**Hand-over: servo motor for a feed-axis builder**

The customer builds feed-axis units for one large machine-tool maker, who takes 3 % off the price every year. He wants an AC servo motor with its position encoder and the motor's half of the coupling. He needs 6,000 a year at a works cost of about €260, with the price held for three years, so no material in it may jump in cost.

**Duty**
- 0.85 kW at 1500 rpm: 5.39 N m continuous, 15.2 N m peak, 2500 rpm top speed, many reversals.
- Horizontal axes, so nothing has to be held at standstill.
- 490 N radial, 32 mm in front of the mounting face, and 98 N axial either way. Bearing life 20,000 h at 1500 rpm.
- Air at 40 °C with oil mist and cast-iron dust, coolant splash (IP54).

**What it meets**
- His drive: 200 V three-phase, 6.2 A continuous, 17 A peak, set for eight poles. It reads 8192 pulses a turn and, just after power-up, the pole position.
- His cables: box receptacles MS3102A18-10P (power) and MS3102A20-29P (signals), both facing up. Pin drawing to follow.
- Mounting: 130 mm square face, pilot 110 h7, four M8 on a 145 circle, put in from the motor side.
- His flexible hub on the feed screw: spigot 22 h6, 6 long, four M5 on a 32 circle. The M5 can't be reached once the axis is built. A motor must still be changeable, through a side window in the bracket.

**Room**
- 300 mm behind the mounting face and 120 mm above the axis, without plugs.
- In front, a 110 bore; our coupling half ends within 75 mm of the face.
- 15 kg at most, coupling half included: one fitter lifts it.

**Our side:** we turn, mill, grind, wind and assemble. Regular suppliers do sheet metal, stampings, plastic and rubber mouldings, all kinds of castings, forgings, extrusions, gears, springs, circuit boards, plating and paint.

**Design reasoning**

**Torque from a cheap magnet**

The drive settles most of the electrical side: eight poles, 200 V, 6.2 A continuous and 17 A peak. I need 5.39 N m from the first current and 15.2 N m from the second, with the motor hot.

Neodymium has about three times the remanence of ferrite and would let me shorten the motor a lot. Its price is also the one that jumps, and this price is fixed for three years. The customer gives me 300 mm behind the face, so I take ferrite and pay in length and iron. The stack is 120 mm long with a 74 mm bore.

The rotor carries eight rows of three ferrite arcs, 8 mm thick, on a steel sleeve of 56. A 0.5 mm glass-fibre band brings it to 73, so the running gap is 0.5 mm. At 2500 rpm each 34 g arc pulls outward with 0.034 × 0.032 × 262² = 75 N, about 0.1 MPa on its glue. Within a row each arc is turned 5 degrees from the last, a third of the 15 degree slot pitch, to smooth the cogging.

The stator has 24 slots and twelve coils of 39 turns, four in series a phase. With an estimated 0.86 mWb a pole that gives 1.09 N m an ampere cold. Ferrite loses 0.2 % a kelvin, so at 100 °C I count on 0.92. With 0.2 N m of drag, rated torque takes 5.59 / 0.92 = 6.1 A and peak torque 15.4 / 0.92 = 16.7 A. Both lie 2 % below the drive's limits, too close for an estimate. More turns would ease the current, but the winding already makes 165 V between lines at 2500 rpm when cold, and the drive has only 200 V.

**Getting the heat out, and keeping hold of the stator**

A phase is about 1.2 Ω hot, so the copper loses 3 × 6.2² × 1.2 = 140 W. A fan would clog with oil and iron dust, so the body sheds the heat itself. I estimate the frame at 100 °C, still to be tested, and choose class F insulation; the slot wedges, still card, must follow. Metal that hot burns a hand at a touch. A hot-surface sign therefore sits on top of the housing, in front of the label. The fitting instructions packed with each motor ask for an airy guard wherever the running motor is within reach, and for a cooling time before a motor is changed. The length of that time is still missing: it must be measured on a hot motor before release.

For the housing I weigh a casting against an extrusion. One degree of draft over the 195 mm length would leave 3.4 mm a side to bore away. An extrusion in 6063-T6 has no draft, brings its cooling grooves with it, and includes the four tie-bolt holes, which would otherwise be drilled 30 diameters deep. The grooves add about a third to the outline. The section is a cross, because the M8 mounting screws go in from behind: their centres lie 72.5 mm out on the diagonal and the corner webs at 63.5, so a 13 mm head has 2.5 mm to spare.

The stack is shrunk in by 0.09 mm. Aluminium outgrows steel by 0.00134 mm a kelvin on 118 mm, so that grip is gone 67 K above room temperature, at 87 °C, which is below my frame estimate. I therefore shrink the stack only on two 25 mm lands and relieve the bore between them to 118.2. Heat-conducting epoxy fills the relief and cures at 120 °C, so at any lower temperature the joint is squeezed. An M5 set screw under the label bites the stack as well.

**Closing the frame**

The front bracket is gravity-cast A356, because its 11 mm flange is too thick for a sound pressure casting. The rear bracket, encoder cover and connector box are thin and go into pressure dies in A380, which 6,000 a year will carry.

Four M6 × 215 bolts pull the brackets onto the housing. They go in from the front, with heads 0.5 mm below the mounting face, and end in blind threads in the rear bracket, so they open no path to the inside. At 4 kN each, friction holds 16,000 × 0.12 × 0.0665 = 128 N m against 15.2. I don't tighten further, since the aluminium stretches them when hot.

**Shaft and bearings**

A 6205 in front and a 6204 behind stand 188.5 mm apart. The 490 N acts 40.5 mm ahead of the front bearing and loads it with 490 × 229 / 188.5 = 595 N. Add 98 N of thrust and 90 N from the rear wave washer, and the equivalent load is 0.56 × 595 + 2 × 188 = 710 N. That gives (14,000 / 710)³ million turns, about 85,000 h at 1500 rpm. The front bearing locates the shaft: shoulder and circlip inside, bracket and a retainer plate outside. The rear outer ring slides, because housing and shaft grow differently. Horizontal axes need no brake.

The shaft is C45. At 19 mm it sees 13 MPa in bending and 11 MPa in torsion, together 23, or about 70 with the keyway's notch against an endurance of about 250, so the bearings and the seal set its sizes, not strength.

**A coupling that comes apart in the machine**

A flange straight on the shaft would be shortest, but the customer's M5 screws can't be reached later. So I split our half. A hub sits on the shaft, and a yoke bridges the shaft nut and carries the customer's hub. Two M8 bolts 70 mm apart join them, with their heads toward the motor, where the window gives access. The yoke stays in the machine and two 5 mm dowels centre the next motor. At 10 kN each the M8 bolts hold 2 × 10,000 × 0.12 × 0.035 = 84 N m.

A parallel bore with a key keeps some clearance, which reversals would hammer. A 1:10 taper drawn up by an M12 × 1.25 nut has none. Hub and yoke are forged C45. The customer's four M5 at 6 kN hold 46 N m by friction.

**Encoder**

A code disc straight on the motor shaft would save two bearings. It would also have to hold a 0.5 mm reading gap while shaft and housing grow differently, and could only be set inside the motor. I give the encoder its own pair of 6802 bearings in a small casting, so it is built and tested on the bench. A slit spring plate stops the casting from turning but lets it follow the shaft's run-out. The disc has 2048 lines, multiplied by four to 8192. At 2500 rpm that is 341 kHz, and the photodiode array manages 1 MHz. Three more tracks on the disc give the pole position, which the board sends first after power-up.

**Wiring, assembly, service**

Three phase leads run from the rear coil heads through a rubber bush into the connector box, where all their slack lies. The earth lead ends on a bare pad of the housing. Receptacle, box and housing are clamped metal to metal. Nine signal wires run from a keyed plug on the encoder board to their receptacle.

The stator drops into the hot housing from the rear, and the power leads are soldered while it is still open. Front bracket and rotor go in as one unit, then the rear bracket, tie bolts and encoder. Direct current from U to V locks the rotor while the encoder hub is turned to the pole signal and clamped. The spring plate's slots trim the last 5 degrees. For service, four M4 screws free the cover.

**Check against the brief**

- Rated and peak torque within the drive's currents: to be tested. The sums give 6.1 and 16.7 A, a thin margin that rests on the flux estimate and on magnets no hotter than 100 °C. From about 105 °C the peak takes over 17 A, and the winding then needs more turns.
- 2500 rpm: 165 V of 200 V; the torque left up there is to be tested.
- Continuous duty in 40 °C air: to be tested. The epoxy joint depends on good filling. At 100 °C the encoder's plugs (rated 85 °C) and the nitrile seals need hotter grades.
- Shaft loads and 20,000 h: the bearings' fatigue life is met, 85,000 h calculated. Grease life at this heat isn't shown: to be worked out and tested, with a high-temperature grease if it falls short.
- Behind the face: met, 265 of 300 mm to the cover's screw heads.
- Above the axis: met, 108.4 of 120 mm.
- Front: met, 66.5 of 75 mm long and 91 mm across the turning arms, in the 110 bore.
- Mass: met, about 14 of 15 kg estimated from the drawn parts: stator 5.7, rotor 4.2, housing and castings 2.8, the rest 1.3 with the coupling half.
- Mounting face, hub flange and receptacle types: met, with pilot 110 h7 and 9 mm holes on 145, bore 22 H7 and M5 on 32, and both receptacles facing up. Pin letters are to be compared with the customer's drawing.
- 8192 pulses and pole position: met by the parts chosen. Each encoder has to be set to its rotor by hand.
- Motor change through the window: two M8 bolts and their set screws, in reach if the window opens from 20 to 56 mm in front of the face; the customer has yet to be asked.
- IP54: lip seal, O-rings and gaskets are there; to be tested.
- Cost: not costed. Ferrite, the extruded housing and the die castings serve it, but suppliers' prices and our own hours must be added up against the €260 before we promise a price. Holding it for three years is open too: copper and aluminium need fixed-price contracts.

design.py (build123d, millimetres) builds the pieces and their assembly, and ends with product, the parts list, where each made piece names the folder of its shop programs. Its other words: bodies: what moves as one, the first standing still; joins: how the copies of a body hold; joints: a tree, each at 0 in the pose drawn; cables: drawn only; order: each copy with the way it comes from, and how far; show: about six seconds of the product at work; stands: false if it is held, hung or bolted down; mounted: what a wall, door or bench holds; part_of: the larger machine; yearly: how many are made in a year; spec: the ratings, loads, sizes and flows of such a product; drives: what moves each axis; tools: tool points with their payload. Part 1 of 3:

FILE: design.py
"""AC servo motor: 0.85 kW at 1500 rpm, 200 V, eight ferrite poles, optical encoder, half a coupling on its shaft.

A station is a distance along the shaft from the mounting face, positive to the rear. Round pieces are built with z along the shaft and y up.
"""
import math

from build123d import *


# Outline of the body: two crossed bars, with a web across each corner
SIZE = 130
AXIS_HEIGHT = SIZE / 2
ARM_WIDTH = 80
WEB_RADIUS = 63.5
TIE_CIRCLE, TIE_ANGLE, TIE_LENGTH, TIE_SEAT = 133, 30, 215, 6.5
TIE_HOLE, TIE_COUNTERBORE, TIE_HEAD, TIE_KEY = 6.6, 11, 10, 5
TIE_SIZE, TIE_SHANK, TIE_ROLLED, TIE_SOCKET = 6, 5.35, 24, 3.3  # M6, rolled on wire of its pitch diameter

# Fits and allowances, on the diameter; stock and draft of the castings and forgings
PRESS, BEARING_FIT, SLIP, BOND = 0.05, 0.01, 0.02, 0.04
LEAD_IN = 0.5
CAST_STOCK, GRAVITY_STOCK, FORGE_STOCK = 0.5, 1, 1
DRAFT, CORE_DRAFT, DEEP_DRAFT, DEEP_CORE_DRAFT, FORGE_DRAFT = 2, 3, 0.75, 1.5, 5
CORE_PIN, CORE_PIN_LENGTH = 2.6, 7.5
GASKET, GASKET_FITTED = 1, 0.8  # drawn at their free thickness, 0.1 into each face
M3_HOLE, M4_HOLE, M5_HOLE, M8_HOLE = 3.4, 4.5, 5.5, 9
# Washers: bore, outside, thickness as fitted
BONDED_SEAL, SEALING_RING = (5.7, 9, 1), (3.2, 5.5, 0.5)
EARTH_WASHER, BOLT_WASHER = (4.3, 8, 0.5), (8.4, 16, 0.5)
REAMING, REAMER_RUN = 0.2, 0.5  # a reamed hole is drilled so much smaller and deeper

# Housing
HOUSING_FROM, HOUSING_TO = 15, 210
HOUSING_LENGTH = HOUSING_TO - HOUSING_FROM
EXTRUDED_BORE, SPIGOT_BORE, FRONT_BORE_DEPTH = 116, 119, 8
GROOVE_WIDTH, GROOVE_PITCH = 3.5, 7
SIDE_GROOVE_DEPTHS = (1.5, 2, 3.5, 4.5, 3, 2)  # from the middle outward; the underside is like the sides
TOP_GROOVES, TOP_GROOVE_DEPTH = (31, 36), 2
SERRATION_PITCH, SERRATION_WIDTH, SERRATION_DEPTH = 1.5, 1.1, 0.35
LABEL_AT, LABEL_LENGTH, LABEL_WIDTH, LABEL_THICKNESS = 96.5, 71, 52, 0.2
HEAT_SIGN_AT, HEAT_SIGN_SIDE, HEAT_SIGN_THICKNESS = 38, 25, 0.2  # the frame reaches 100 C

# Spigots of both brackets
SPIGOT, SPIGOT_LENGTH, SPIGOT_INSIDE = SPIGOT_BORE - 0.06, 7, 109
O_RING, O_RING_CORD, O_GROOVE_FROM, O_GROOVE_WIDTH = 116, 2, 1.5, 3
O_LEAD, O_LEAD_LENGTH = 0.8, 1.5  # the mouth of each bore is wider than the O-ring

# Bearings: bore, outside, width
FRONT_BEARING, FRONT_BEARING_AT = (25, 52, 15), 1  # 6205
REAR_BEARING, REAR_BEARING_AT = (20, 47, 14), 190  # 6204
ENCODER_BEARING = (15, 24, 5)  # 6802
FRONT_SHOULDER = FRONT_BEARING_AT + FRONT_BEARING[2]
REAR_BEARING_END = REAR_BEARING_AT + REAR_BEARING[2]
# Wave washers: bore, outside, thickness, height as fitted
WAVE_WASHER = (39.2, 46.6, 0.6, 2.2)  # free height 3.94
ENCODER_SPRING = (19.6, 23.6, 0.3, 1.5)  # free height 2.4
# Circlips DIN 471: groove, thickness, width at the back, lug height, lug width, plier hole, gap
FRONT_CLIP = (23.9, 1.2, 3, 4.4, 4, 2, 4.2)
REAR_CLIP = (19, 1.2, 2.6, 4, 4, 2, 3.8)
# The encoder's circlip has no lugs, and covers only the thin inner ring of its bearing: groove, thickness, width, gap
ENCODER_CLIP = (14.3, 1, 1.4, 3.3)
CLIP_PLAY = 0.1

# Front bracket; its mounting face is that of 130 mm servo motors: pilot 110 h7, four holes of 9 on 145
FLANGE_THICKNESS, FLANGE_CORNER = 11, 17.5
PILOT, PILOT_HEIGHT, PILOT_INSIDE, DISH_AT = 110, 6, 102, -3
MOUNT_CIRCLE, MOUNT_HOLE = 145, 9
NOSE_AT, NOSE_TOP, NOSE_FOOT = -11, 45, 56
SEAL_OD, SEAL_WIDTH, SEAL_DEPTH = 40, 7, 7.5
CLIP_ROOM, FRONT_BOSS, FRONT_FLOOR = 36, 61, 1.5
RIB_COUNT, RIB_WIDTH, RIB_TOP = 6, 4, 12
RETAINER_SPAN = 67
RETAINER_OD, RETAINER_ID, RETAINER_THICKNESS, RETAINER_NIP, RETAINER_BOSS = 78, 45, 5, 0.3, 11

# Rear bracket and cover
REAR_LENGTH = 46
PAD_WIDTH, PAD_HEIGHT = 41, 3
REAR_WALL, REAR_FLOOR_FRONT, REAR_FLOOR, REAR_BOSS, REAR_BOSS_END, REAR_HOLE = 4.5, -3.5, 1, 56, -21, 22
REAR_SEAT = REAR_BEARING_END + WAVE_WASHER[3] - HOUSING_TO
TIE_BOSS, TIE_BOSS_HEIGHT, TIE_THREAD, TIE_DRILL, TIE_CORE = 11, 20, 13.5, 15.5, 12
COVER_CIRCLE, COVER_ANGLE, COVER_BOSS, COVER_THREAD, COVER_DRILL, COVER_CORE = 133, 60, 9, 10, 12, 31
COVER_INSET, COVER_THICKNESS, COVER_WALL, COVER_DOME, COVER_RISE = 1.5, 5, 3, 98, 3.5  # the thick rim keeps the gasket squeezed between the screws
REAR_INSET = REAR_WALL + 0.6  # the wall, and what its draft takes off at the rear
COVER_AT = HOUSING_TO + REAR_LENGTH + GASKET_FITTED

# Stator
STACK_FROM, LAMINATIONS, LAMINATION = 44, 240, 0.5
STACK = LAMINATIONS * LAMINATION
STACK_MIDDLE, STACK_TO = STACK_FROM + STACK / 2, STACK_FROM + STACK
STATOR_SEAT, STATOR_SHRINK, STATOR_BORE = 118, 0.09, 74
# Between its two shrunk lands the seat is relieved for heat-conducting epoxy. This cures in the housing at 120 C, so that the
# joint stays in compression at any lower heat; the frame reaches 100 C at rated load
SHRINK_LAND, BOND_BORE = 25, 118.2
SLOTS, TOOTH, SLOT_MOUTH, SLOT_FROM, SLOT_TO, SLOT_CORNER = 24, 3.5, 2.5, 38.2, 51, 2
SLOT_PITCH = 360 / SLOTS
WELD_GROOVES, WELD_GROOVE = 6, 4
LOCK_SCREW, LOCK_LENGTH = 5, 5  # the cup point of a set screw under the label bites the stack
LINER, CUFF, WEDGE_THICKNESS, WEDGE_WIDTH = 0.25, 3, 1, 6
WEDGE_FROM = SLOT_FROM + LINER  # the wedge laps the liner's lips: 3 of creepage from wire to iron
COIL_FROM = WEDGE_FROM + WEDGE_THICKNESS
TURNS, COIL_SPAN, COIL_STEP, COIL_HEAD = 39, 3 * SLOT_PITCH, 2 * SLOT_PITCH, 20
COIL_ANGLES = [k * COIL_STEP for k in range(SLOTS // 2)]  # outer and inner coils in turn
INNER_HEAD = (45, 11, 7, COIL_SPAN - 2)  # mean radius, radial and axial size, angle
OUTER_HEAD = (53.7, 4.6, 16, COIL_SPAN + 2)
HEAD_INSIDE, HEAD_BETWEEN, HEAD_OUTSIDE = INNER_HEAD[0] - INNER_HEAD[1] / 2, OUTER_HEAD[0] - OUTER_HEAD[1] / 2, OUTER_HEAD[0] + OUTER_HEAD[1] / 2
HEAD_FOOT, HEAD_EDGE = COIL_HEAD - OUTER_HEAD[2], 2
KNEE_WIDTH, KNEE_TOP = 7.5, 12
LACING, LACING_ARC = 0.4, 3.5
LINK, LEAD, LINK_LAYERS, LEAD_LAYER = 1.8, 2, (1, 2.8), 5  # wires on the rear heads, and their heights over them
SPLICE, SPLICE_AT = (6, 12, 4), (47.5, -30)  # radius and angle

# Rotor
POLES, MAGNETS_IN_ROW, MAGNET_ARC, MAGNET_THICKNESS, BAND = 8, 3, 39, 8, 0.5
CORE_OD, CORE_BORE = 56, 28
MAGNET_PITCH, MAGNET_SKEW = STACK / MAGNETS_IN_ROW, SLOT_PITCH / MAGNETS_IN_ROW
MAGNET_PLAY = 0.3  # for glue, and for the magnet's own 0.1 either way
MAGNET_LENGTH = MAGNET_PITCH - MAGNET_PLAY
RING_OD, RING_THICKNESS = 72, 8

# Shaft
SHAFT_TIP, SHAFT_END, SHAFT_STEP = -58, 19, -14
TAPER_FROM, TAPER_TO, TAPER = -45, -18, 1 / 10
NUT_THREAD, NUT_PITCH, NUT_RELIEF = 12, 1.25, (10, 2.5)
KEY_AT, KEY_LENGTH, KEY_SIZE, KEY_FLOOR = -32, 20, 5, 5.8  # DIN 6885 A
COLLAR, REAR_COLLAR, TAIL_COLLAR = 32, 26, 17
TAIL_FROM, TAIL, SHAFT_TAIL = 212, 10, 233
TAIL_SCREW, TAIL_CORE, TAIL_THREAD, TAIL_DRILL = 5, 4.2, 13.5, 16
CENTRE_HOLE, TAIL_CENTRE = 3, 6.5

# Coupling
COUPLING_AT, COUPLING_ANGLE = -46, 20
ARM_REACH, ARM_END, BOLT_SPAN = 45, 18, 70
HUB_LENGTH, HUB_FLANGE, HUB_PARTING, HUB_WAIST, HUB_BOSS, HUB_NECK, HUB_NECK_FROM = 27, 8, 3, 44, 40.5, 35, 17
HUB_KEYWAY = 11.2
NUT_COLLAR, NUT_COLLAR_HEIGHT = 24.5, 6
NUT_FLATS, NUT_HEIGHT, NUT_SCREW, NUT_SCREW_LENGTH = 18, 12, 3, 6
YOKE_HEIGHT, YOKE_WAIST, YOKE_CROWN, YOKE_SHOULDER, YOKE_END, YOKE_ARCH = 20.5, 38, 14, 30, 12, 7.5
FOOT_WIDTH, FOOT_FROM, FOOT_ROOT = 16, 19, 14
YOKE_SCREW, YOKE_SCREW_LENGTH, YOKE_SCREW_AT = 3, 6, -8  # a set screw in each arm locks its bolt
# Two dowels centre the yoke: tight in its feet, 0.02 loose in the hub
DOWEL, DOWEL_SPAN, DOWEL_IN_YOKE, DOWEL_IN_HUB = (5, 12), 50, 7.5, 5.5
# The crown is the output flange. The coupling's other half, a flexible hub that clamps the feed screw, belongs to the machine: it centres
# with a spigot 22 h6 x 6 in the H7 bore, and four M5 at 6 kN each hold 46 N m by friction, three times the peak and without play
YOKE_BORE, OUTPUT_CIRCLE, OUTPUT_SCREW = 22, 32, 5

# Receptacles MIL-DTL-5015: flange, hole spacing, thread, bore, rear shell
POWER_SHELL = (35, 27, 28.6, 24.6, 25)  # MS3102A18-10P, 1-1/8-18 UNEF
SIGNAL_SHELL = (38, 29.4, 31.8, 27.8, 28)  # MS3102A20-29P, 1-1/4-18 UNEF
POWER_AT, SIGNAL_AT = 186, 236.5
SHELL_FLANGE, SHELL_TOP, SHELL_BACK, SHELL_PITCH, SHELL_TURNS = 3.2, 22.2, -8, 25.4 / 18, 10
INSERT_TOP, PIN_TOP, CUP_END = 6.5, 18.5, -12
POWER_PIN, SIGNAL_PIN = 2.4, 1.6
POWER_PINS = [(-4, -4), (-4, 4), (4, 4), (4, -4)]  # A, B, C, D, clockwise from the key: U, V, W, earth
SIGNAL_RINGS = ((9.4, 11), (4.7, 5), (0, 1))  # radius and count
POWER_CUTOUT, SIGNAL_CUTOUT = 25.4, 29

# Connector box
BOX_SIZE, BOX_HEIGHT, BOX_CORNER, LEDGE_LENGTH, LEDGE_HEIGHT = 39.5, 20.4, 3, 4.5, 4.5
BOX_INSIDE, BOX_DECK, BOX_POST = 33, 3, 8
# Receptacle, box and housing are clamped metal to metal, which earths all three: the receptacle lies on the bare deck, over an O-ring,
# and four bare lands under the box reach through its gasket into spot faces of the housing
BOX_LAND, LAND_SPOT, SPOT_DEPTH = 5, 6, 0.3
LAND_HEIGHT = GASKET_FITTED + SPOT_DEPTH
DECK_RING, DECK_RECESS, DECK_RECESS_DEPTH = (26, 1.5), 29.6, 1.15
BUSH_AT, BUSH_HOLE, BUSH_BORE, BUSH_FLANGE, BUSH_PANEL, BUSH_LIP, BUSH_BARB, BUSH_SEAT, BUSH_SEAT_DEPTH = 189, 12, 8, 16, 3, 2, 0.8, 18, 2.8
EARTH_AT, EARTH_ANGLE, EARTH_PAD = 174.5, 45, 10  # a milled pad, left unpainted
TAG_T, TAG_PALM, TAG_REACH, TAG_BARREL = 0.8, 8, 12, (2.3, 3.9, 5)  # DIN 46234 4-2.5; barrel: bore, outside, length
EARTH_SEAT = SIZE - SPOT_DEPTH
BOX_FOOT = SIZE + GASKET_FITTED
POWER_SEAT = BOX_FOOT + BOX_HEIGHT
SIGNAL_SEAT = SIZE + PAD_HEIGHT + GASKET_FITTED

# Encoder, heights from the front face of its body
ENCODER_AT = 215
BEARING_PAIR = 2 * ENCODER_BEARING[2] + ENCODER_SPRING[3]
TRACK_RADIUS = 21
DISC_OD, DISC_ID, DISC_THICKNESS, DISC_AT, DISC_FLANGE, DISC_FLANGE_THICKNESS = 52, 16, 1.5, 15.5, 26, 1.5
# The array's interleaved diodes need no mask: they read lines of 64 um across this gap, and bear 0.2 of offset; the dowels hold it to 0.1
ARRAY, READ_GAP = (7, 7, 1.7), 0.5
BODY_HEIGHT = DISC_AT + DISC_THICKNESS + READ_GAP + ARRAY[2]
BODY_BOSS, BODY_PLATE, BODY_FLOOR, BODY_OD, BODY_ID, BODY_HOLE = 31, 9.5, 13, 61, 55, 21.5
BODY_RIM, BODY_POST, BODY_THREAD, BODY_DRILL = 18.5, 7, 6, 7.5
BOARD_OD, BOARD_HOLE, BOARD_THICKNESS, BOARD_CIRCLE, BOARD_ANGLE, BOARD_SCREW_HOLE = 69, 20, 1.6, 62, 30, 2.7
BOARD_DOWEL, BOARD_DOWEL_DEPTH, BOARD_DOWEL_HOLE = (2.5, 6), 4, 2.55
BOARD_DOWEL_SEAT = BOARD_DOWEL[0] - 0.02  # reamed tight: the dowels stand free in the board, and only their press keeps them in
BOARD_AT = ENCODER_AT + BODY_HEIGHT
# The hub ends in a hexagon behind the board, by which it is set to the magnets and held while its screw is tightened
SLEEVE_SHOULDER, SLEEVE_BORE_TO, SLEEVE_FLATS, SLEEVE_FLATS_FROM, SLEEVE_TOP = 17.5, 18.5, 13, 20, 26
EMITTER, EMITTER_LENGTH, EMITTER_SEAT, EMITTER_BOSS, EMITTER_LEAD, EMITTER_PITCH = 4.7, 5.5, 7.5, 10, 3, 2.5
FLEXURE_T, FLEXURE_FRAME, FLEXURE_ID, FLEXURE_BEAM, FLEXURE_SLIT, FLEXURE_SLIT_LENGTH, FLEXURE_TAB = 0.3, 50, 34, 1.2, 1.2, 44, 8
FLEXURE_SLOT = 10  # trims the pole signals by 5 degrees either way
FLEXURE_ANGLE, FLEXURE_SPAN, FLEXURE_BODY_SPAN, FLEXURE_BOSS = 45, 78, 62, 9
FLEXURE_SEAT = ENCODER_AT - FLEXURE_T - HOUSING_TO
WAY_PITCH, HEADER_DEPTH, HEADER_HEIGHT, PLUG_OUT = 1.25, 4, 4.2, 2  # JST GH
SIGNAL_WAYS, SIGNAL_HEADER_AT = 9, (27, 90)  # radius and angle of its mouth
EMITTER_WAYS, EMITTER_HEADER_AT = 2, (30, 300)


def polar(radius, angle):
    return radius * math.cos(math.radians(angle)), radius * math.sin(math.radians(angle))


def turned(point, angle):
    """A corner (x, y, ...) turned about the origin."""
    c, s = polar(1, angle)
    return (point[0] * c - point[1] * s, point[0] * s + point[1] * c, *point[2:])


def lean(depth, draft):
    return depth * math.tan(math.radians(draft))


def circle_of(diameter, count, first=0):
    return [polar(diameter / 2, first + k * 360 / count) for k in range(count)]


def square_of(spacing):
    return [(x * spacing / 2, y * spacing / 2) for x, y in ((1, 1), (-1, 1), (-1, -1), (1, -1))]


def outline(corners, plane=Plane.XY):
    """A sketch through corners (x, y); a third number rounds that corner."""
    with BuildSketch(plane) as sketch:
        with BuildLine():
            Polyline(*[c[:2] for c in corners], close=True)
        make_face()
        for radius in sorted({c[2] for c in corners if len(c) > 2}):
            rounded = [c[:2] for c in corners if c[2:] == (radius,)]
            fillet([v for v in sketch.vertices() if any(math.dist((v.X, v.Y), c) < 1e-4 for c in rounded)], radius)
    return sketch.sketch


def section(*corners):
    """Half the section of a round piece, through corners (radius, z)."""
    return outline(corners, Plane.XZ)


def ring_section(inside, outside, bottom, top, edge=LEAD_IN):
    """Half the section of a ring with all four edges chamfered."""
    a, b = inside / 2, outside / 2
    return section((a + edge, bottom), (b - edge, bottom), (b, bottom + edge), (b, top - edge), (b - edge, top), (a + edge, top), (a, top - edge), (a, bottom + edge))


def post(diameter, top, foot, draft=CORE_DRAFT):
    """A drafted boss or core pin, of that diameter at its free end."""
    with BuildPart() as part:
        revolve(section((0, foot), (diameter / 2 + lean(abs(top - foot), draft), foot), (diameter / 2, top), (0, top)), Axis.Z)
    return part.part


def drilled(diameter, depth, thread=None, thread_depth=0):
    """A blind hole from z = 0 upward, with the point of a 140 degree drill and its thread."""
    mouth = [(thread / 2, 0), (thread / 2, thread_depth), (diameter / 2, thread_depth)] if thread else [(diameter / 2, 0)]
    with BuildPart() as part:
        revolve(section((0, 0), *mouth, (diameter / 2, depth), (0, depth + lean(diameter / 2, 20))), Axis.Z)
    return part.part


def reamed(diameter, depth, core):
    """A blind hole from z = 0 upward, reamed to that depth in a drilled core hole."""
    return drilled(core, depth + REAMER_RUN, diameter, depth)


def cross_corners(inset=0, outer=1.5, inner=2):
    """The body's outline, so far inside the housing's."""
    half, arm = SIZE / 2 - inset, ARM_WIDTH / 2 - inset
    web = (WEB_RADIUS - inset) * math.sqrt(2) - arm
    return [turned(c, a) for a in range(0, 360, 90) for c in ((half, -arm, outer), (half, arm, outer), (web, arm, inner), (arm, web, inner))]


def housing_corners():
    """The extruded outline: grooved faces, and serrated recesses between them."""
    half, arm = SIZE / 2, ARM_WIDTH / 2
    web = WEB_RADIUS * math.sqrt(2) - arm
    side = [(k * GROOVE_PITCH, SIDE_GROOVE_DEPTHS[abs(k)]) for k in range(1 - len(SIDE_GROOVE_DEPTHS), len(SIDE_GROOVE_DEPTHS))]
    top = sorted((way * at, TOP_GROOVE_DEPTH) for at in TOP_GROOVES for way in (-1, 1))
    recess = []
    for a, b in (((half, arm), (web, arm)), ((web, arm), (arm, web)), ((arm, web), (arm, half))):
        length = math.dist(a, b)
        along = ((b[0] - a[0]) / length, (b[1] - a[1]) / length)
        count = int(length / SERRATION_PITCH) - 1
        for k in range(count):
            middle = length / 2 + (k - (count - 1) / 2) * SERRATION_PITCH
            for s, deep in ((middle - SERRATION_WIDTH / 2, 0), (middle, SERRATION_DEPTH), (middle + SERRATION_WIDTH / 2, 0)):
                recess.append((a[0] + s * along[0] - deep * along[1], a[1] + s * along[1] + deep * along[0]))
        recess.append(b)
    corners = []
    for angle, grooves in ((0, side), (90, top), (180, side), (270, side)):
        face = [(half, -arm, 0.8)]
        for at, deep in grooves:
            face += [(half, at - GROOVE_WIDTH / 2, 0.5), (half - deep, at - GROOVE_WIDTH / 2, 0.8), (half - deep, at + GROOVE_WIDTH / 2, 0.8), (half, at + GROOVE_WIDTH / 2, 0.5)]
        corners += [turned(c, angle) for c in [*face, (half, arm, 0.8), *recess[:-1]]]
    return corners


def stator_seat_contour():
    """From the shoulder to the rear face, as (radius, z): land, relief for the epoxy, land, and the wider bore that leads the stator in."""
    bore, seat, relief = SPIGOT_BORE / 2, STATOR_SEAT / 2, BOND_BORE / 2
    front, rear = STACK_FROM - HOUSING_FROM, STACK_TO - HOUSING_FROM
    return [(seat, front), (seat, front + SHRINK_LAND), (relief, front + SHRINK_LAND + 1), (relief, rear - SHRINK_LAND - 1), (seat, rear - SHRINK_LAND), (seat, rear + 1),
            (bore, rear + 3), (bore, HOUSING_LENGTH - O_LEAD_LENGTH), (bore + O_LEAD, HOUSING_LENGTH)]


def earth_pad_ends():
    """Under the earth screw and under the barrel of its tag, as (x, z) of the housing."""
    along, across = polar(TAG_REACH, EARTH_ANGLE)
    return [(0, EARTH_AT - HOUSING_FROM), (across, EARTH_AT - HOUSING_FROM + along)]


def make_housing():
    bore, (screw, barrel) = SPIGOT_BORE / 2, earth_pad_ends()
    with BuildPart() as housing:
        extrude(outline(housing_corners()), HOUSING_LENGTH)
        with BuildSketch():
            Circle(EXTRUDED_BORE / 2)
            with Locations(circle_of(TIE_CIRCLE, 4, TIE_ANGLE)):
                Circle(TIE_HOLE / 2)
        extrude(amount=HOUSING_LENGTH, mode=Mode.SUBTRACT)
        # front spigot bore and stator seat
        revolve(section((0, 0), (bore + O_LEAD, 0), (bore, O_LEAD_LENGTH), (bore, FRONT_BORE_DEPTH), (0, FRONT_BORE_DEPTH)), Axis.Z, mode=Mode.SUBTRACT)
        revolve(section((0, STACK_FROM - HOUSING_FROM), *stator_seat_contour(), (0, HOUSING_LENGTH)), Axis.Z, mode=Mode.SUBTRACT)
        # in the top land: lead hole, stator screw M5, earth screw M4, box screws M3
        with BuildSketch(Plane.XZ.offset(-SIZE / 2)):
            with Locations((0, BUSH_AT - HOUSING_FROM)):
                Circle(BUSH_HOLE / 2)
            with Locations((0, STACK_MIDDLE - HOUSING_FROM)):
                Circle(LOCK_SCREW / 2)
            with Locations((0, EARTH_AT - HOUSING_FROM)):
                Circle(4 / 2)
            with Locations([(x, POWER_AT - HOUSING_FROM + z) for x, z in square_of(POWER_SHELL[1])]):
                Circle(3 / 2)
        extrude(amount=SIZE / 4, mode=Mode.SUBTRACT)
        with BuildSketch(Plane.XZ.offset(-SIZE / 2)):
            with Locations((0, BUSH_AT - HOUSING_FROM)):
                Circle(BUSH_SEAT / 2)
        extrude(amount=BUSH_SEAT_DEPTH, mode=Mode.SUBTRACT)
        # bare metal for the earth tag and for the lands of the box
        with BuildSketch(Plane.XZ.offset(-SIZE / 2)):
            SlotCenterPoint((Vector(screw) + Vector(barrel)) / 2, barrel, EARTH_PAD)
            with Locations([(x, POWER_AT - HOUSING_FROM + z) for x, z in square_of(POWER_SHELL[1])]):
                Circle(LAND_SPOT / 2)
        extrude(amount=SPOT_DEPTH, mode=Mode.SUBTRACT)
    return housing.part


def spigot_cut(face, way):
    """What the lathe takes off round a spigot that rises from the joint face at z = face: the face, the O-ring groove, the lead-in."""
    r, root = SPIGOT / 2, O_RING / 2
    steps = [(SIZE, 0), (r, 0), (r, O_GROOVE_FROM), (root, O_GROOVE_FROM), (root, O_GROOVE_FROM + O_GROOVE_WIDTH), (r, O_GROOVE_FROM + O_GROOVE_WIDTH),
             (r, SPIGOT_LENGTH - 2 * LEAD_IN), (r - LEAD_IN, SPIGOT_LENGTH), (r - LEAD_IN, SPIGOT_LENGTH + 1), (SIZE, SPIGOT_LENGTH + 1)]
    return section(*[(radius, face + way * z) for radius, z in steps])


def front_bracket_casting():
    """As it leaves the gravity die, parted at the back of the flange, which is too thick for a pressure die."""
    stock = GRAVITY_STOCK
    joint, end, boss_top = HOUSING_FROM + stock, HOUSING_FROM + SPIGOT_LENGTH, FRONT_SHOULDER + stock
    pilot, rim, nose, spigot = PILOT / 2 + stock, -PILOT_HEIGHT - stock, NOSE_AT - stock, SPIGOT / 2 + stock
    seal, seal_floor = SEAL_OD / 2 - stock, NOSE_AT + SEAL_DEPTH - stock
    seat, seat_floor = FRONT_BEARING[1] / 2 - stock, FRONT_BEARING_AT + stock
    with BuildPart() as casting:
        with BuildSketch(Plane.XY.offset(FLANGE_THICKNESS)):
            RectangleRounded(SIZE, SIZE, FLANGE_CORNER)
        extrude(amount=-FLANGE_THICKNESS - stock, taper=DRAFT * 0.75)
        extrude(outline(cross_corners(), Plane.XY.offset(FLANGE_THICKNESS)), joint - FLANGE_THICKNESS, taper=DRAFT)
        Cylinder(SPIGOT_INSIDE / 2, 2 * end, mode=Mode.SUBTRACT)
        # pilot, dish, nose, bearing boss and spigot
        revolve(section(
            (pilot + lean(-rim, DRAFT), 0), (pilot, rim, 0.5), (PILOT_INSIDE / 2, rim, 0.5), (PILOT_INSIDE / 2 - 0.5, DISH_AT, 1), (NOSE_FOOT / 2, DISH_AT, 1),
            (NOSE_TOP / 2, nose, 0.5), (seal, nose), (seal - lean(SEAL_DEPTH, CORE_DRAFT), seal_floor, 0.8), (CLIP_ROOM / 2 - stock - lean(seat_floor - seal_floor, CORE_DRAFT), seal_floor),
            (CLIP_ROOM / 2 - stock, seat_floor), (seat - lean(FRONT_BEARING[2], DRAFT), seat_floor, 0.8), (seat, boss_top),
            (FRONT_BOSS / 2, boss_top), (FRONT_BOSS / 2 + lean(boss_top, CORE_DRAFT), FRONT_FLOOR, 2), (SPIGOT_INSIDE / 2 - lean(end, CORE_DRAFT), FRONT_FLOOR, 2),
            (SPIGOT_INSIDE / 2 + 0.1, end, 0.5), (spigot, end), (spigot + lean(SPIGOT_LENGTH, DRAFT), HOUSING_FROM)), Axis.Z)
        with Locations(circle_of(RETAINER_SPAN, 2)):
            add(post(RETAINER_BOSS, boss_top, 0))
        for k in range(RIB_COUNT):
            foot = RIB_WIDTH / 2 + lean(RIB_TOP, CORE_DRAFT)
            flank = [(foot + 3, 0), (foot + 3, FRONT_FLOOR - 0.2), (foot, FRONT_FLOOR, 2), (RIB_WIDTH / 2, RIB_TOP, 1)]
            rib = flank + [(-y, *rest) for y, *rest in flank[::-1]]
            extrude(outline(rib, Plane.YZ.rotated((0, 0, (k + 0.5) * 360 / RIB_COUNT)).offset(FRONT_BOSS / 2 - 1)), (SPIGOT_INSIDE - FRONT_BOSS) / 2 + 2)
    return casting.part


def make_front_bracket():
    pilot, seal, seat, boss_top = PILOT / 2, SEAL_OD / 2, FRONT_BEARING[1] / 2, FRONT_SHOULDER - RETAINER_NIP
    with BuildPart() as bracket:
        add(front_bracket_casting())
        # mounting face and pilot
        revolve(section((SIZE, 0), (pilot, 0), (pilot, LEAD_IN - PILOT_HEIGHT), (pilot - LEAD_IN, -PILOT_HEIGHT), (PILOT_INSIDE / 2 - 2, -PILOT_HEIGHT),
                        (PILOT_INSIDE / 2 - 2, NOSE_AT), (SIZE, NOSE_AT)), Axis.Z, mode=Mode.SUBTRACT)
        # nose, seal seat, bearing seat and the face of its boss
        revolve(section((0, NOSE_AT - 2), (NOSE_FOOT / 2, NOSE_AT - 2), (NOSE_FOOT / 2, NOSE_AT), (seal + LEAD_IN, NOSE_AT), (seal, NOSE_AT + 2 * LEAD_IN), (seal, NOSE_AT + SEAL_DEPTH),
                        (CLIP_ROOM / 2, NOSE_AT + SEAL_DEPTH), (CLIP_ROOM / 2, FRONT_BEARING_AT), (seat, FRONT_BEARING_AT), (seat, boss_top - LEAD_IN), (seat + LEAD_IN, boss_top),
                        (RETAINER_OD / 2 + 1, boss_top), (RETAINER_OD / 2 + 1, boss_top + 2), (0, boss_top + 2)), Axis.Z, mode=Mode.SUBTRACT)
        revolve(spigot_cut(HOUSING_FROM, 1), Axis.Z, mode=Mode.SUBTRACT)
        with BuildSketch():
            with Locations(circle_of(MOUNT_CIRCLE, 4, 45)):
                Circle(MOUNT_HOLE / 2)
            with Locations(circle_of(TIE_CIRCLE, 4, TIE_ANGLE)):
                Circle(TIE_HOLE / 2)
            with Locations(circle_of(RETAINER_SPAN, 2)):
                Circle(M5_HOLE / 2)
        extrude(amount=FRONT_SHOULDER, both=True, mode=Mode.SUBTRACT)
        with BuildSketch():
            with Locations(circle_of(TIE_CIRCLE, 4, TIE_ANGLE)):
                Circle(TIE_COUNTERBORE / 2)
        extrude(amount=TIE_SEAT, mode=Mode.SUBTRACT)
    return bracket.part


def chamber_corners(inset):
    """The mouth of the encoder's chamber, with a post for a cover screw in every second corner."""
    half, arm = SIZE / 2 - inset, ARM_WIDTH / 2 - inset
    web = (WEB_RADIUS - inset) * math.sqrt(2) - arm
    x = polar(COVER_CIRCLE / 2, COVER_ANGLE)[0] - COVER_BOSS / 2
    quarter = [(half, arm, 3), (web, arm, 2), (x, web + arm - x, COVER_BOSS / 2), (x, half, 3)]
    return [turned(c, a) for a in range(0, 360, 90) for c in quarter]


def rear_bracket_casting():
    """As it leaves the die, parted at the joint face."""
    top, spigot, seat = REAR_LENGTH + CAST_STOCK, SPIGOT / 2 + CAST_STOCK, REAR_BEARING[1] / 2 - CAST_STOCK
    boss_end, seat_floor, pad = REAR_BOSS_END - CAST_STOCK, REAR_SEAT - CAST_STOCK, SIZE / 2 + PAD_HEIGHT + 2 * CAST_STOCK
    corners = cross_corners()
    corners[5:5] = [(PAD_WIDTH / 2, SIZE / 2, 1), (PAD_WIDTH / 2 - 0.5, pad, 1.5), (0.5 - PAD_WIDTH / 2, pad, 1.5), (-PAD_WIDTH / 2, SIZE / 2, 1)]
    with BuildPart() as chamber:
        extrude(outline(chamber_corners(REAR_INSET), Plane.XY.offset(top)), REAR_FLOOR - top, taper=DEEP_CORE_DRAFT)
        fillet(chamber.edges().group_by(Axis.Z)[0], 1)
    with BuildPart() as casting:
        extrude(outline(corners, Plane.XY.offset(-CAST_STOCK)), top + CAST_STOCK, taper=DEEP_DRAFT)
        add(chamber.part, mode=Mode.SUBTRACT)
        Cylinder(SPIGOT_INSIDE / 2, 2 * REAR_FLOOR, mode=Mode.SUBTRACT)
        # floor, bearing boss and spigot
        revolve(section(
            (REAR_HOLE / 2 - CAST_STOCK, REAR_FLOOR), (REAR_HOLE / 2 - CAST_STOCK + lean(REAR_FLOOR - seat_floor, CORE_DRAFT), seat_floor),
            (seat - lean(seat_floor - boss_end, DRAFT), seat_floor, 0.8), (seat, boss_end), (REAR_BOSS / 2, boss_end, 0.5),
            (REAR_BOSS / 2 + lean(-boss_end, CORE_DRAFT), REAR_FLOOR_FRONT, 2), (SPIGOT_INSIDE / 2 - 0.4, REAR_FLOOR_FRONT, 1.5), (SPIGOT_INSIDE / 2, -SPIGOT_LENGTH, 0.5),
            (spigot, -SPIGOT_LENGTH), (spigot + lean(SPIGOT_LENGTH, DRAFT), -CAST_STOCK), (SPIGOT_INSIDE / 2 + 1, REAR_FLOOR)), Axis.Z)
        with Locations(circle_of(TIE_CIRCLE, 4, TIE_ANGLE)):
            add(post(TIE_BOSS, TIE_BOSS_HEIGHT, 0, DRAFT))
            add(post(3.5, TIE_CORE, -CAST_STOCK, DRAFT), mode=Mode.SUBTRACT)  # cored for the drill
        # the posts of the cover screws are cored from both ends
        with Locations(circle_of(COVER_CIRCLE + 1, 4, COVER_ANGLE)):
            add(post(6, COVER_CORE, -CAST_STOCK, DEEP_CORE_DRAFT), mode=Mode.SUBTRACT)
        with Locations(circle_of(COVER_CIRCLE, 4, COVER_ANGLE)):
            add(post(CORE_PIN, top - CORE_PIN_LENGTH, top, DRAFT), mode=Mode.SUBTRACT)
        with Locations(circle_of(FLEXURE_SPAN, 2, FLEXURE_ANGLE)):
            add(post(FLEXURE_BOSS, FLEXURE_SEAT + CAST_STOCK, 0))
    return casting.part


def make_rear_bracket():
    seat, pad = (REAR_BEARING[1] + SLIP) / 2, SIZE / 2 + PAD_HEIGHT
    with BuildPart() as bracket:
        add(rear_bracket_casting())
        revolve(spigot_cut(0, -1), Axis.Z, mode=Mode.SUBTRACT)
        # seat of the sliding bearing and its wave washer
        revolve(section((0, REAR_BOSS_END - 1), (REAR_BOSS, REAR_BOSS_END - 1), (REAR_BOSS, REAR_BOSS_END), (seat + LEAD_IN, REAR_BOSS_END), (seat, REAR_BOSS_END + LEAD_IN),
                        (seat, REAR_SEAT), (REAR_HOLE / 2, REAR_SEAT), (REAR_HOLE / 2, REAR_FLOOR), (0, REAR_FLOOR)), Axis.Z, mode=Mode.SUBTRACT)
        split(bisect_by=Plane.XY.offset(REAR_LENGTH), keep=Keep.BOTTOM)
        split(bisect_by=Plane.XZ.offset(-pad), keep=Keep.TOP)
        with Locations(circle_of(TIE_CIRCLE, 4, TIE_ANGLE)):
            add(drilled(5, TIE_DRILL, 6, TIE_THREAD), mode=Mode.SUBTRACT)
        with Locations([Location((x, y, REAR_LENGTH), (180, 0, 0)) for x, y in circle_of(COVER_CIRCLE, 4, COVER_ANGLE)]):
            add(drilled(3.3, COVER_DRILL, 4, COVER_THREAD), mode=Mode.SUBTRACT)
        # seats and screws M3 of the flexure
        with Locations([(x, y, FLEXURE_SEAT) for x, y in circle_of(FLEXURE_SPAN, 2, FLEXURE_ANGLE)]):
            Cylinder(FLEXURE_BOSS, 1, align=(Align.CENTER, Align.CENTER, Align.MIN), mode=Mode.SUBTRACT)
            Cylinder(3 / 2, 2 * (FLEXURE_SEAT + SPIGOT_LENGTH), mode=Mode.SUBTRACT)
        # cut-out and screws M3 of the signal receptacle
        with BuildSketch(Plane.XZ.offset(-pad)):
            with Locations((0, SIGNAL_AT - HOUSING_TO)):
                Circle(SIGNAL_CUTOUT / 2)
                with Locations(square_of(SIGNAL_SHELL[1])):
                    Circle(3 / 2)
        extrude(amount=SIZE / 8, mode=Mode.SUBTRACT)
    return bracket.part


def cover_casting():
    """As it leaves the die, parted at the gasket face."""
    dome, top = COVER_DOME / 2, COVER_WALL + COVER_RISE
    with BuildPart() as casting:
        extrude(outline(cross_corners(COVER_INSET, 3), Plane.XY.offset(-CAST_STOCK)), COVER_THICKNESS + CAST_STOCK, taper=FORGE_DRAFT)
        fillet(casting.edges().group_by(Axis.Z)[-1], 1)
        revolve(section((0, 1), (dome + COVER_RISE + 1, 1), (dome + COVER_RISE + 1, COVER_THICKNESS), (dome + COVER_RISE - 1, COVER_THICKNESS, 2), (dome - 1, top, 4), (0, top)), Axis.Z)
        revolve(section((0, -CAST_STOCK), (dome + 1.5, -CAST_STOCK), (dome - 2.5, COVER_RISE, 2), (0, COVER_RISE)), Axis.Z, mode=Mode.SUBTRACT)
    return casting.part


def make_encoder_cover():
    with BuildPart() as cover:
        add(cover_casting())
        split(bisect_by=Plane.XY, keep=Keep.TOP)
        with Locations(circle_of(COVER_CIRCLE, 4, COVER_ANGLE)):
            Hole(M4_HOLE / 2)
    return cover.part


def make_cover_gasket():
    with BuildPart() as gasket:
        extrude(outline(cross_corners(COVER_INSET, 3)), GASKET)
        extrude(outline(chamber_corners(REAR_INSET)), GASKET, mode=Mode.SUBTRACT)
        with Locations(circle_of(COVER_CIRCLE, 4, COVER_ANGLE)):
            Hole(M4_HOLE / 2)
    return gasket.part


def box_foot_corners():
    """The foot of the connector box, with its ledge toward the flange."""
    half = BOX_SIZE / 2
    return [(half, -half, BOX_CORNER), (half, half, BOX_CORNER), (-half - LEDGE_LENGTH, half, BOX_CORNER), (-half - LEDGE_LENGTH, -half, BOX_CORNER)]


def box_room_corners(width=BOX_POST):
    """The room in the box, between the posts of its four screws."""
    wall, pillar = BOX_INSIDE / 2, (POWER_SHELL[1] - width) / 2
    return [turned(c, a) for a in range(0, 360, 90) for c in ((wall, pillar, 2), (pillar, pillar, width / 2 - 0.5), (pillar, wall, 2))]


def box_casting():
    """As it leaves the die, parted at its foot."""
    foot = Plane.XY.offset(-CAST_STOCK)
    with BuildPart() as room:
        extrude(outline(box_room_corners(), foot), BOX_HEIGHT - BOX_DECK + CAST_STOCK, taper=DRAFT * 1.25)
        fillet(room.edges().group_by(Axis.Z)[-1], 0.8)
    with BuildPart() as casting:
        extrude(outline(box_foot_corners(), foot), LEDGE_HEIGHT + CAST_STOCK, taper=DRAFT * 0.6)
        with BuildSketch(foot):
            RectangleRounded(BOX_SIZE, BOX_SIZE, BOX_CORNER)
        extrude(amount=BOX_HEIGHT + 2 * CAST_STOCK, taper=DRAFT * 0.6)
        fillet(casting.edges().group_by(Axis.Z)[-1], 1.5)
        add(room.part, mode=Mode.SUBTRACT)
        add(post(POWER_CUTOUT - 1.5, BOX_HEIGHT + CAST_STOCK, -CAST_STOCK, DRAFT), mode=Mode.SUBTRACT)
        with Locations(square_of(POWER_SHELL[1])):
            add(post(BOX_LAND + 2 * CAST_STOCK, -LAND_HEIGHT - CAST_STOCK, 0))
            for face, way in ((-LAND_HEIGHT - CAST_STOCK, 1), (BOX_HEIGHT + CAST_STOCK, -1)):
                add(post(CORE_PIN, face + way * CORE_PIN_LENGTH, face, DRAFT), mode=Mode.SUBTRACT)
    return casting.part


def make_connector_box():
    with BuildPart() as box:
        add(box_casting())
        split(bisect_by=Plane.XY, keep=Keep.TOP)
        split(bisect_by=Plane.XY.offset(BOX_HEIGHT), keep=Keep.BOTTOM)
        with Locations((0, 0, BOX_HEIGHT)):
            CounterBoreHole(POWER_CUTOUT / 2, DECK_RECESS / 2, DECK_RECESS_DEPTH)
        with Locations(square_of(POWER_SHELL[1])):
            Cylinder(BOX_LAND / 2, LAND_HEIGHT, align=(Align.CENTER, Align.CENTER, Align.MAX))
            Hole(M3_HOLE / 2)
    return box.part


def make_box_gasket():
    with BuildPart() as gasket:
        extrude(outline(box_foot_corners()), GASKET)
        extrude(outline(box_room_corners(LAND_SPOT + 4)), GASKET, mode=Mode.SUBTRACT)
        with Locations(square_of(POWER_SHELL[1])):
            Hole(LAND_SPOT / 2)
    return gasket.part


def make_label():
    with BuildPart() as label:
        with BuildSketch():
            RectangleRounded(LABEL_LENGTH, LABEL_WIDTH, 1.5)
        extrude(amount=LABEL_THICKNESS)
    return label.part


def make_heat_sign():
    """A triangle, read from the same side as the label; its print is not drawn"""
    half, high = HEAT_SIGN_SIDE / 2, HEAT_SIGN_SIDE * math.sqrt(3) / 2
    with BuildPart() as sign:
        extrude(outline([(-half, -high / 2, 1.5), (half, -high / 2, 1.5), (0, high / 2, 1.5)]), HEAT_SIGN_THICKNESS)
    return sign.part


def make_bearing_retainer():
    with BuildPart() as retainer:
        with BuildSketch():
            Circle(RETAINER_OD / 2)
            Circle(RETAINER_ID / 2, mode=Mode.SUBTRACT)
            with Locations(circle_of(RETAINER_SPAN, 2)):
                Circle(5 / 2, mode=Mode.SUBTRACT)
        extrude(amount=RETAINER_THICKNESS)
    return retainer.part


def slot_side(x, inset=0):
    """Half the width of a slot at x: the teeth have parallel flanks."""
    return lean(x, SLOT_PITCH / 2) - (TOOTH / 2 + inset) / math.cos(math.radians(SLOT_PITCH / 2))


def slot_corners(start, inset=0):
    """A slot along +x, from start to its floor, so far inside the iron."""
    floor = SLOT_TO - inset
    return [(start, -slot_side(start, inset)), (floor, -slot_side(floor, inset), SLOT_CORNER - inset), (floor, slot_side(floor, inset), SLOT_CORNER - inset), (start, slot_side(start, inset))]


def slot_punch_corners():
    """A slot with its mouth, which runs on into the bore."""
    inside, mouth = STATOR_BORE / 2 - 1.5, SLOT_MOUTH / 2
    return [(inside, -mouth), (SLOT_FROM, -mouth), *slot_corners(SLOT_FROM), (SLOT_FROM, mouth), (inside, mouth)]


def make_lamination():
    slot = outline(slot_punch_corners())
    with BuildPart() as lamination:
        with BuildSketch():
            Circle((STATOR_SEAT + STATOR_SHRINK) / 2)
            Circle(STATOR_BORE / 2, mode=Mode.SUBTRACT)
            with PolarLocations(0, SLOTS, SLOT_PITCH / 2):
                add(slot, mode=Mode.SUBTRACT)
            with Locations(circle_of(STATOR_SEAT, WELD_GROOVES)):
                Circle(WELD_GROOVE / 2, mode=Mode.SUBTRACT)
        extrude(amount=LAMINATION)
    return lamination.part


def make_slot_liner():
    """Its edges are folded in behind the tooth tips, as far as the slot's mouth."""
    with BuildPart() as liner:
        extrude(outline(slot_corners(SLOT_FROM)), STACK / 2 + CUFF, both=True)
        extrude(outline(slot_corners(WEDGE_FROM, LINER)), STACK / 2 + CUFF, both=True, mode=Mode.SUBTRACT)
        Box(2 * COIL_FROM, SLOT_MOUTH, STACK + 2 * CUFF, mode=Mode.SUBTRACT)
    return liner.part


def make_slot_wedge():
    with BuildPart() as wedge:
        with BuildSketch():
            RectangleRounded(STACK + 2 * CUFF, WEDGE_WIDTH, 1.5)
        extrude(amount=WEDGE_THICKNESS)
    return wedge.part


def coil(head, side_top):
    """Two sides in their slots and a head across each end; the turns are one solid bundle"""
    radius, wide, high, span = head
    with BuildPart() as bundle:
        with BuildSketch(Plane.XY.offset(STACK / 2 + COIL_HEAD - high)):
            with BuildLine():
                arc = CenterArc((0, 0), radius, -span / 2, span)
            SlotArc(arc, wide)
        extrude(amount=high)
        fillet(bundle.edges().group_by(Axis.Z)[0] + bundle.edges().group_by(Axis.Z)[-1], HEAD_EDGE)
        for angle in (-COIL_SPAN / 2, COIL_SPAN / 2):
            extrude(outline([turned(c, angle) for c in slot_corners(COIL_FROM, LINER)]), STACK / 2 + side_top)
            if radius > SLOT_TO:
                knee = [(INNER_HEAD[0], STACK / 2 + CUFF + 2), (radius, STACK / 2 + CUFF + 2), (radius, STACK / 2 + KNEE_TOP), (INNER_HEAD[0], STACK / 2 + KNEE_TOP)]
                extrude(outline(knee, Plane.XZ.rotated((0, 0, angle))), KNEE_WIDTH / 2, both=True)
        mirror(about=Plane.XY)
    return bundle.part


def make_inner_coil():
    return coil(INNER_HEAD, COIL_HEAD - 3)


def make_outer_coil():
    """Its heads are bent back over the yoke, to let the inner coils pass."""
    return coil(OUTER_HEAD, KNEE_TOP)


def make_phase_separator():
    """Paper between the two tiers of heads, over each knee and between the inner heads; z = 0 is the stack's face. The leaves of one end are one piece"""
    inside, knees = HEAD_BETWEEN - LINER, [a + way * COIL_SPAN / 2 for a in COIL_ANGLES[0::2] for way in (-1, 1)]
    with BuildPart() as separator:
        revolve(section((inside, HEAD_FOOT), (HEAD_BETWEEN, HEAD_FOOT), (HEAD_BETWEEN, COIL_HEAD), (inside, COIL_HEAD)), Axis.Z)
        with Locations([Rot(Z=a) * Pos(HEAD_INSIDE, 0) for a in knees]):
            Box(HEAD_OUTSIDE - HEAD_INSIDE, KNEE_WIDTH, KNEE_TOP, align=(Align.MIN, Align.CENTER, Align.MIN), mode=Mode.SUBTRACT)
        with BuildSketch(Plane.XY.offset(KNEE_TOP)):
            for angle in knees:
                add(outline([turned((x, way * slot_side(x, LINER)), angle) for x, way in ((HEAD_INSIDE, -1), (HEAD_OUTSIDE, -1), (HEAD_OUTSIDE, 1), (HEAD_INSIDE, 1))]))
            Circle(HEAD_BETWEEN, mode=Mode.INTERSECT)
        extrude(amount=LINER)
        with BuildSketch(Plane.XY.offset(KNEE_TOP)):
            with PolarLocations(HEAD_INSIDE, len(COIL_ANGLES) // 2):
                Rectangle(inside + LINER / 2 - HEAD_INSIDE, LINER, align=(Align.MIN, Align.CENTER))
        extrude(amount=COIL_HEAD - KNEE_TOP)
    return separator.part


def make_head_wrap():
    """Tape round the outer heads, between them and the housing and spigot; z = 0 is the stack's face."""
    lip = HEAD_OUTSIDE - HEAD_EDGE - 0.2
    with BuildPart() as wrap:
        for grown, mode in ((LINER, Mode.ADD), (0, Mode.SUBTRACT)):
            r, low, high, edge = HEAD_OUTSIDE + grown, HEAD_FOOT - grown, COIL_HEAD + grown, HEAD_EDGE + grown
            revolve(section((lip, low), (r, low, edge), (r, high, edge), (lip, high)), Axis.Z, mode=mode)
    return wrap.part


def lacing(top):
    """A loop that draws both tiers of heads together, between two slots; z = 0 is the stack's face."""
    low, knee = HEAD_FOOT - LINER, COIL_HEAD - INNER_HEAD[2] - 1
    corners = [(HEAD_INSIDE, knee), (HEAD_BETWEEN - 1, low), (HEAD_OUTSIDE + LINER, low), (HEAD_OUTSIDE + LINER, top), (HEAD_INSIDE, top)]
    with BuildPart() as loop:
        with BuildSketch(Plane.XZ.rotated((0, 0, -LACING_ARC / 2))):
            bundle = outline([(r, z, HEAD_EDGE) for r, z in corners])
            add(bundle)
            offset(amount=LACING)
            add(bundle, mode=Mode.SUBTRACT)
        revolve(axis=Axis.Z, revolution_arc=LACING_ARC)
    return loop.part


def make_head_tie():
    return lacing(COIL_HEAD + LINER)


def make_lead_tie():
    """It also binds the links and the phase leads to the rear heads."""
    return lacing(COIL_HEAD + LEAD_LAYER + LEAD / 2)


def make_star_splice():
    with BuildPart() as splice:
        Box(*SPLICE, align=(Align.CENTER, Align.CENTER, Align.MIN))
        fillet(splice.edges().filter_by(Axis.Y), 1.2)
    return splice.part


def taper_radius(station):
    return (SHAFT_END - (TAPER_TO - station) * TAPER) / 2


def shaft_contour():
    """The shaft's outside from tip to tail, as (radius, station), without its grooves."""
    front, rear, core = (FRONT_BEARING[0] + BEARING_FIT) / 2, (REAR_BEARING[0] + BEARING_FIT) / 2, (CORE_BORE + PRESS) / 2
    core_from, core_to, clip_end = STACK_FROM - RING_THICKNESS, STACK_TO + RING_THICKNESS, REAR_BEARING_END + 3.5
    nut, tail, e = NUT_THREAD / 2, (TAIL - SLIP) / 2, LEAD_IN
    return [(nut - 1, SHAFT_TIP), (nut, SHAFT_TIP + 1), (nut, TAPER_FROM), (taper_radius(TAPER_FROM) - e, TAPER_FROM), (taper_radius(TAPER_FROM + e), TAPER_FROM + e),
            (SHAFT_END / 2, TAPER_TO), (SHAFT_END / 2, SHAFT_STEP), (front - e, SHAFT_STEP), (front, SHAFT_STEP + 3 * e), (front, FRONT_SHOULDER),
            (COLLAR / 2 - e, FRONT_SHOULDER), (COLLAR / 2, FRONT_SHOULDER + e), (COLLAR / 2, core_from), (core, core_from), (core, core_to), (REAR_COLLAR / 2, core_to + 3),
            (REAR_COLLAR / 2, REAR_BEARING_AT), (rear, REAR_BEARING_AT), (rear, clip_end), (TAIL_COLLAR / 2, clip_end + 3), (TAIL_COLLAR / 2, TAIL_FROM),
            (tail, TAIL_FROM), (tail, SHAFT_TAIL - e), (tail - e, SHAFT_TAIL)]


# Grooves of the shaft: diameter, from, width
SHAFT_GROOVES = [
    (NUT_RELIEF[0], TAPER_FROM - NUT_RELIEF[1], NUT_RELIEF[1]),
    (FRONT_CLIP[0], FRONT_BEARING_AT - FRONT_CLIP[1] - CLIP_PLAY, FRONT_CLIP[1] + CLIP_PLAY),
    (REAR_CLIP[0], REAR_BEARING_END, REAR_CLIP[1] + CLIP_PLAY),
]


def make_shaft():
    tip, tail = CENTRE_HOLE / 2, TAIL_CENTRE / 2
    with BuildPart() as shaft:
        revolve(section((0, SHAFT_TIP + lean(tip, 60)), (tip, SHAFT_TIP), *shaft_contour(), (tail, SHAFT_TAIL), (0, SHAFT_TAIL - lean(tail, 60))), Axis.Z)
        with Locations(Location((0, 0, SHAFT_TAIL), (180, 0, 0))):
            add(drilled(TAIL_CORE, TAIL_DRILL, TAIL_SCREW, TAIL_THREAD), mode=Mode.SUBTRACT)
        for diameter, start, width in SHAFT_GROOVES:
            revolve(section((diameter / 2, start), (COLLAR, start), (COLLAR, start + width), (diameter / 2, start + width)), Axis.Z, mode=Mode.SUBTRACT)
        with BuildSketch(Plane.YZ.offset(KEY_FLOOR)):
            with Locations((0, KEY_AT)):
                SlotOverall(KEY_LENGTH, KEY_SIZE, rotation=90)
        extrude(amount=KEY_SIZE, mode=Mode.SUBTRACT)
    return shaft.part


def make_rotor_core():
    with BuildPart() as core:
        revolve(ring_section(CORE_BORE, CORE_OD, 0, STACK), Axis.Z)
    return core.part


def make_balance_ring():
    with BuildPart() as ring:
        revolve(ring_section(CORE_BORE, RING_OD, 0, RING_THICKNESS), Axis.Z)
    return ring.part

def make_magnet():
    inside, outside = (CORE_OD + BOND) / 2, CORE_OD / 2 + MAGNET_THICKNESS
    with BuildPart() as magnet:
        revolve(section((inside, 0), (outside, 0), (outside, MAGNET_LENGTH), (inside, MAGNET_LENGTH)), Axis.Z, MAGNET_ARC)
    return magnet.part


def make_rotor_band():
    with BuildPart() as band:
        with BuildSketch():
            Circle(CORE_OD / 2 + MAGNET_THICKNESS + BAND)
            Circle(CORE_OD / 2 + MAGNET_THICKNESS + BOND / 2, mode=Mode.SUBTRACT)
        extrude(amount=STACK)
    return band.part


def lozenge(waist, plane):
    """Two arms along x, whose flanks are tangent to a circle of that diameter."""
    flank = math.acos(waist / 2 / math.hypot(ARM_REACH, ARM_END / 2)) + math.atan2(ARM_END / 2, ARM_REACH)
    apex = waist / 2 / math.sin(flank)
    return outline([(ARM_REACH, -ARM_END / 2, 2), (ARM_REACH, ARM_END / 2, 2), (0, apex, waist / 2), (-ARM_REACH, ARM_END / 2, 2), (-ARM_REACH, -ARM_END / 2, 2), (0, -apex, waist / 2)], plane)


def hub_forging():
    """As it leaves the dies, parted round the edge of its flange."""
    boss, top = HUB_BOSS / 2, HUB_LENGTH + FORGE_STOCK
    with BuildPart() as forging:
        extrude(lozenge(HUB_WAIST, Plane.XY.offset(HUB_PARTING)), HUB_FLANGE - HUB_PARTING, taper=FORGE_DRAFT)
        extrude(lozenge(HUB_WAIST, Plane.XY.offset(HUB_PARTING)), -HUB_PARTING - FORGE_STOCK, taper=FORGE_DRAFT)
        revolve(section((0, HUB_PARTING), (boss + 1.2, HUB_PARTING), (boss + 1.2, HUB_FLANGE), (boss, HUB_FLANGE + 1.2, 2), (boss - lean(top - HUB_FLANGE, FORGE_DRAFT), top, 2), (0, top)), Axis.Z)
    return forging.part


def make_coupling_hub():
    neck, small, large = HUB_NECK / 2, taper_radius(COUPLING_AT), taper_radius(COUPLING_AT + HUB_LENGTH)
    with BuildPart() as hub:
        add(hub_forging())
        split(bisect_by=Plane.XY, keep=Keep.TOP)
        # turned neck, and the bore with its taper of 1:10
        revolve(section((0, 0), (small + LEAD_IN, 0), (taper_radius(COUPLING_AT + LEAD_IN), LEAD_IN), (taper_radius(COUPLING_AT + HUB_LENGTH - LEAD_IN), HUB_LENGTH - LEAD_IN),
                        (large + LEAD_IN, HUB_LENGTH), (neck - LEAD_IN, HUB_LENGTH), (neck, HUB_LENGTH - LEAD_IN), (neck, HUB_NECK_FROM), (HUB_BOSS, HUB_NECK_FROM),
                        (HUB_BOSS, HUB_LENGTH + 2), (0, HUB_LENGTH + 2)), Axis.Z, mode=Mode.SUBTRACT)
        Box(HUB_KEYWAY, KEY_SIZE, HUB_LENGTH, align=(Align.MIN, Align.CENTER, Align.MIN), mode=Mode.SUBTRACT)
        with Locations(circle_of(BOLT_SPAN, 2)):
            Hole(M8_HOLE / 2)
        with Locations(circle_of(DOWEL_SPAN, 2)):
            add(reamed(DOWEL[0] + SLIP, DOWEL_IN_HUB, DOWEL[0] - REAMING), mode=Mode.SUBTRACT)
    return hub.part


def yoke_forging():
    """As it leaves the dies, lying on its side: a bridge that swells to a round waist, on two narrower feet."""
    crown, reach = -YOKE_HEIGHT - FORGE_STOCK - lean(YOKE_WAIST / 2, FORGE_DRAFT), ARM_REACH - 0.2
    bridge = [(YOKE_CROWN - 2, crown, 4), (YOKE_SHOULDER, -YOKE_END, 6), (reach, -YOKE_END, 2), (reach, 2 * FORGE_STOCK, 2), (BOLT_SPAN / 2 + 3, 2 * FORGE_STOCK, 2),
              (BOLT_SPAN / 2 + 3, -1.5, 2), (FOOT_FROM + 2, -YOKE_ARCH, 6)]
    foot = [(FOOT_FROM + 0.5, 1.6 * FORGE_STOCK, 2), (FOOT_ROOT - 1, -YOKE_END + 1, 2), (ARM_REACH - 2, -YOKE_END + 2, 2), (ARM_REACH - 2, 1.6 * FORGE_STOCK, 2)]
    with BuildPart() as forging:
        extrude(outline(bridge + [(-x, z, r) for x, z, r in bridge[::-1]], Plane.XZ), YOKE_WAIST / 2 + 0.5, both=True, taper=FORGE_DRAFT)
        extrude(lozenge(YOKE_WAIST, Plane.XY.offset(crown - 1)), 2 * YOKE_HEIGHT, mode=Mode.INTERSECT)
        for way in (1, -1):
            extrude(outline([(way * x, z, r) for x, z, r in foot[::way]], Plane.XZ), FOOT_WIDTH / 2, both=True, taper=FORGE_DRAFT)
    return forging.part


def make_coupling_yoke():
    with BuildPart() as yoke:
        add(yoke_forging())
        split(bisect_by=Plane.XY, keep=Keep.BOTTOM)
        split(bisect_by=Plane.XY.offset(-YOKE_HEIGHT), keep=Keep.TOP)
        with Locations(Location((0, 0, -YOKE_HEIGHT), (180, 0, 0))):
            CounterSinkHole(YOKE_BORE / 2, YOKE_BORE / 2 + LEAD_IN, counter_sink_angle=90)
        with Locations(circle_of(OUTPUT_CIRCLE, 4, 45)):
            Hole(OUTPUT_SCREW / 2)
        with Locations(circle_of(BOLT_SPAN, 2)):
            Hole(8 / 2)
        with Locations([Location((x, y, 0), (180, 0, 0)) for x, y in circle_of(DOWEL_SPAN, 2)]):
            add(reamed(DOWEL[0], DOWEL_IN_YOKE, DOWEL[0] - REAMING), mode=Mode.SUBTRACT)
        for way in (1, -1):
            with BuildSketch(Plane.XZ):
                with Locations((way * BOLT_SPAN / 2, YOKE_SCREW_AT)):
                    Circle(YOKE_SCREW / 2)
            extrude(amount=way * YOKE_WAIST / 2, mode=Mode.SUBTRACT)
    return yoke.part


def make_shaft_nut():
    """A collar nut that draws the hub onto its taper; a set screw in the collar locks it."""
    bore, collar, flats, corner, e = NUT_THREAD / 2, NUT_COLLAR / 2, NUT_FLATS / 2, NUT_FLATS / 2 + 2, LEAD_IN
    with BuildPart() as nut:
        revolve(section((bore, 0), (collar - e, 0), (collar, e), (collar, NUT_COLLAR_HEIGHT), (corner, NUT_COLLAR_HEIGHT), (corner, NUT_HEIGHT - 1), (flats, NUT_HEIGHT), (bore, NUT_HEIGHT)), Axis.Z)
        with BuildSketch(Plane.XY.offset(NUT_COLLAR_HEIGHT)):
            Circle(collar)
            RegularPolygon(flats, 6, major_radius=False, mode=Mode.SUBTRACT)
        extrude(amount=NUT_HEIGHT, mode=Mode.SUBTRACT)
        with BuildSketch(Plane.YZ):
            with Locations((0, NUT_COLLAR_HEIGHT / 2)):
                Circle(NUT_SCREW / 2)
        extrude(amount=collar, mode=Mode.SUBTRACT)
    return nut.part


def make_key():
    with BuildPart() as key:
        with BuildSketch():
            SlotOverall(KEY_LENGTH, KEY_SIZE)
        extrude(amount=KEY_SIZE)
        chamfer(key.faces().sort_by(Axis.Z)[0].edges() + key.faces().sort_by(Axis.Z)[-1].edges(), 0.3)
    return key.part
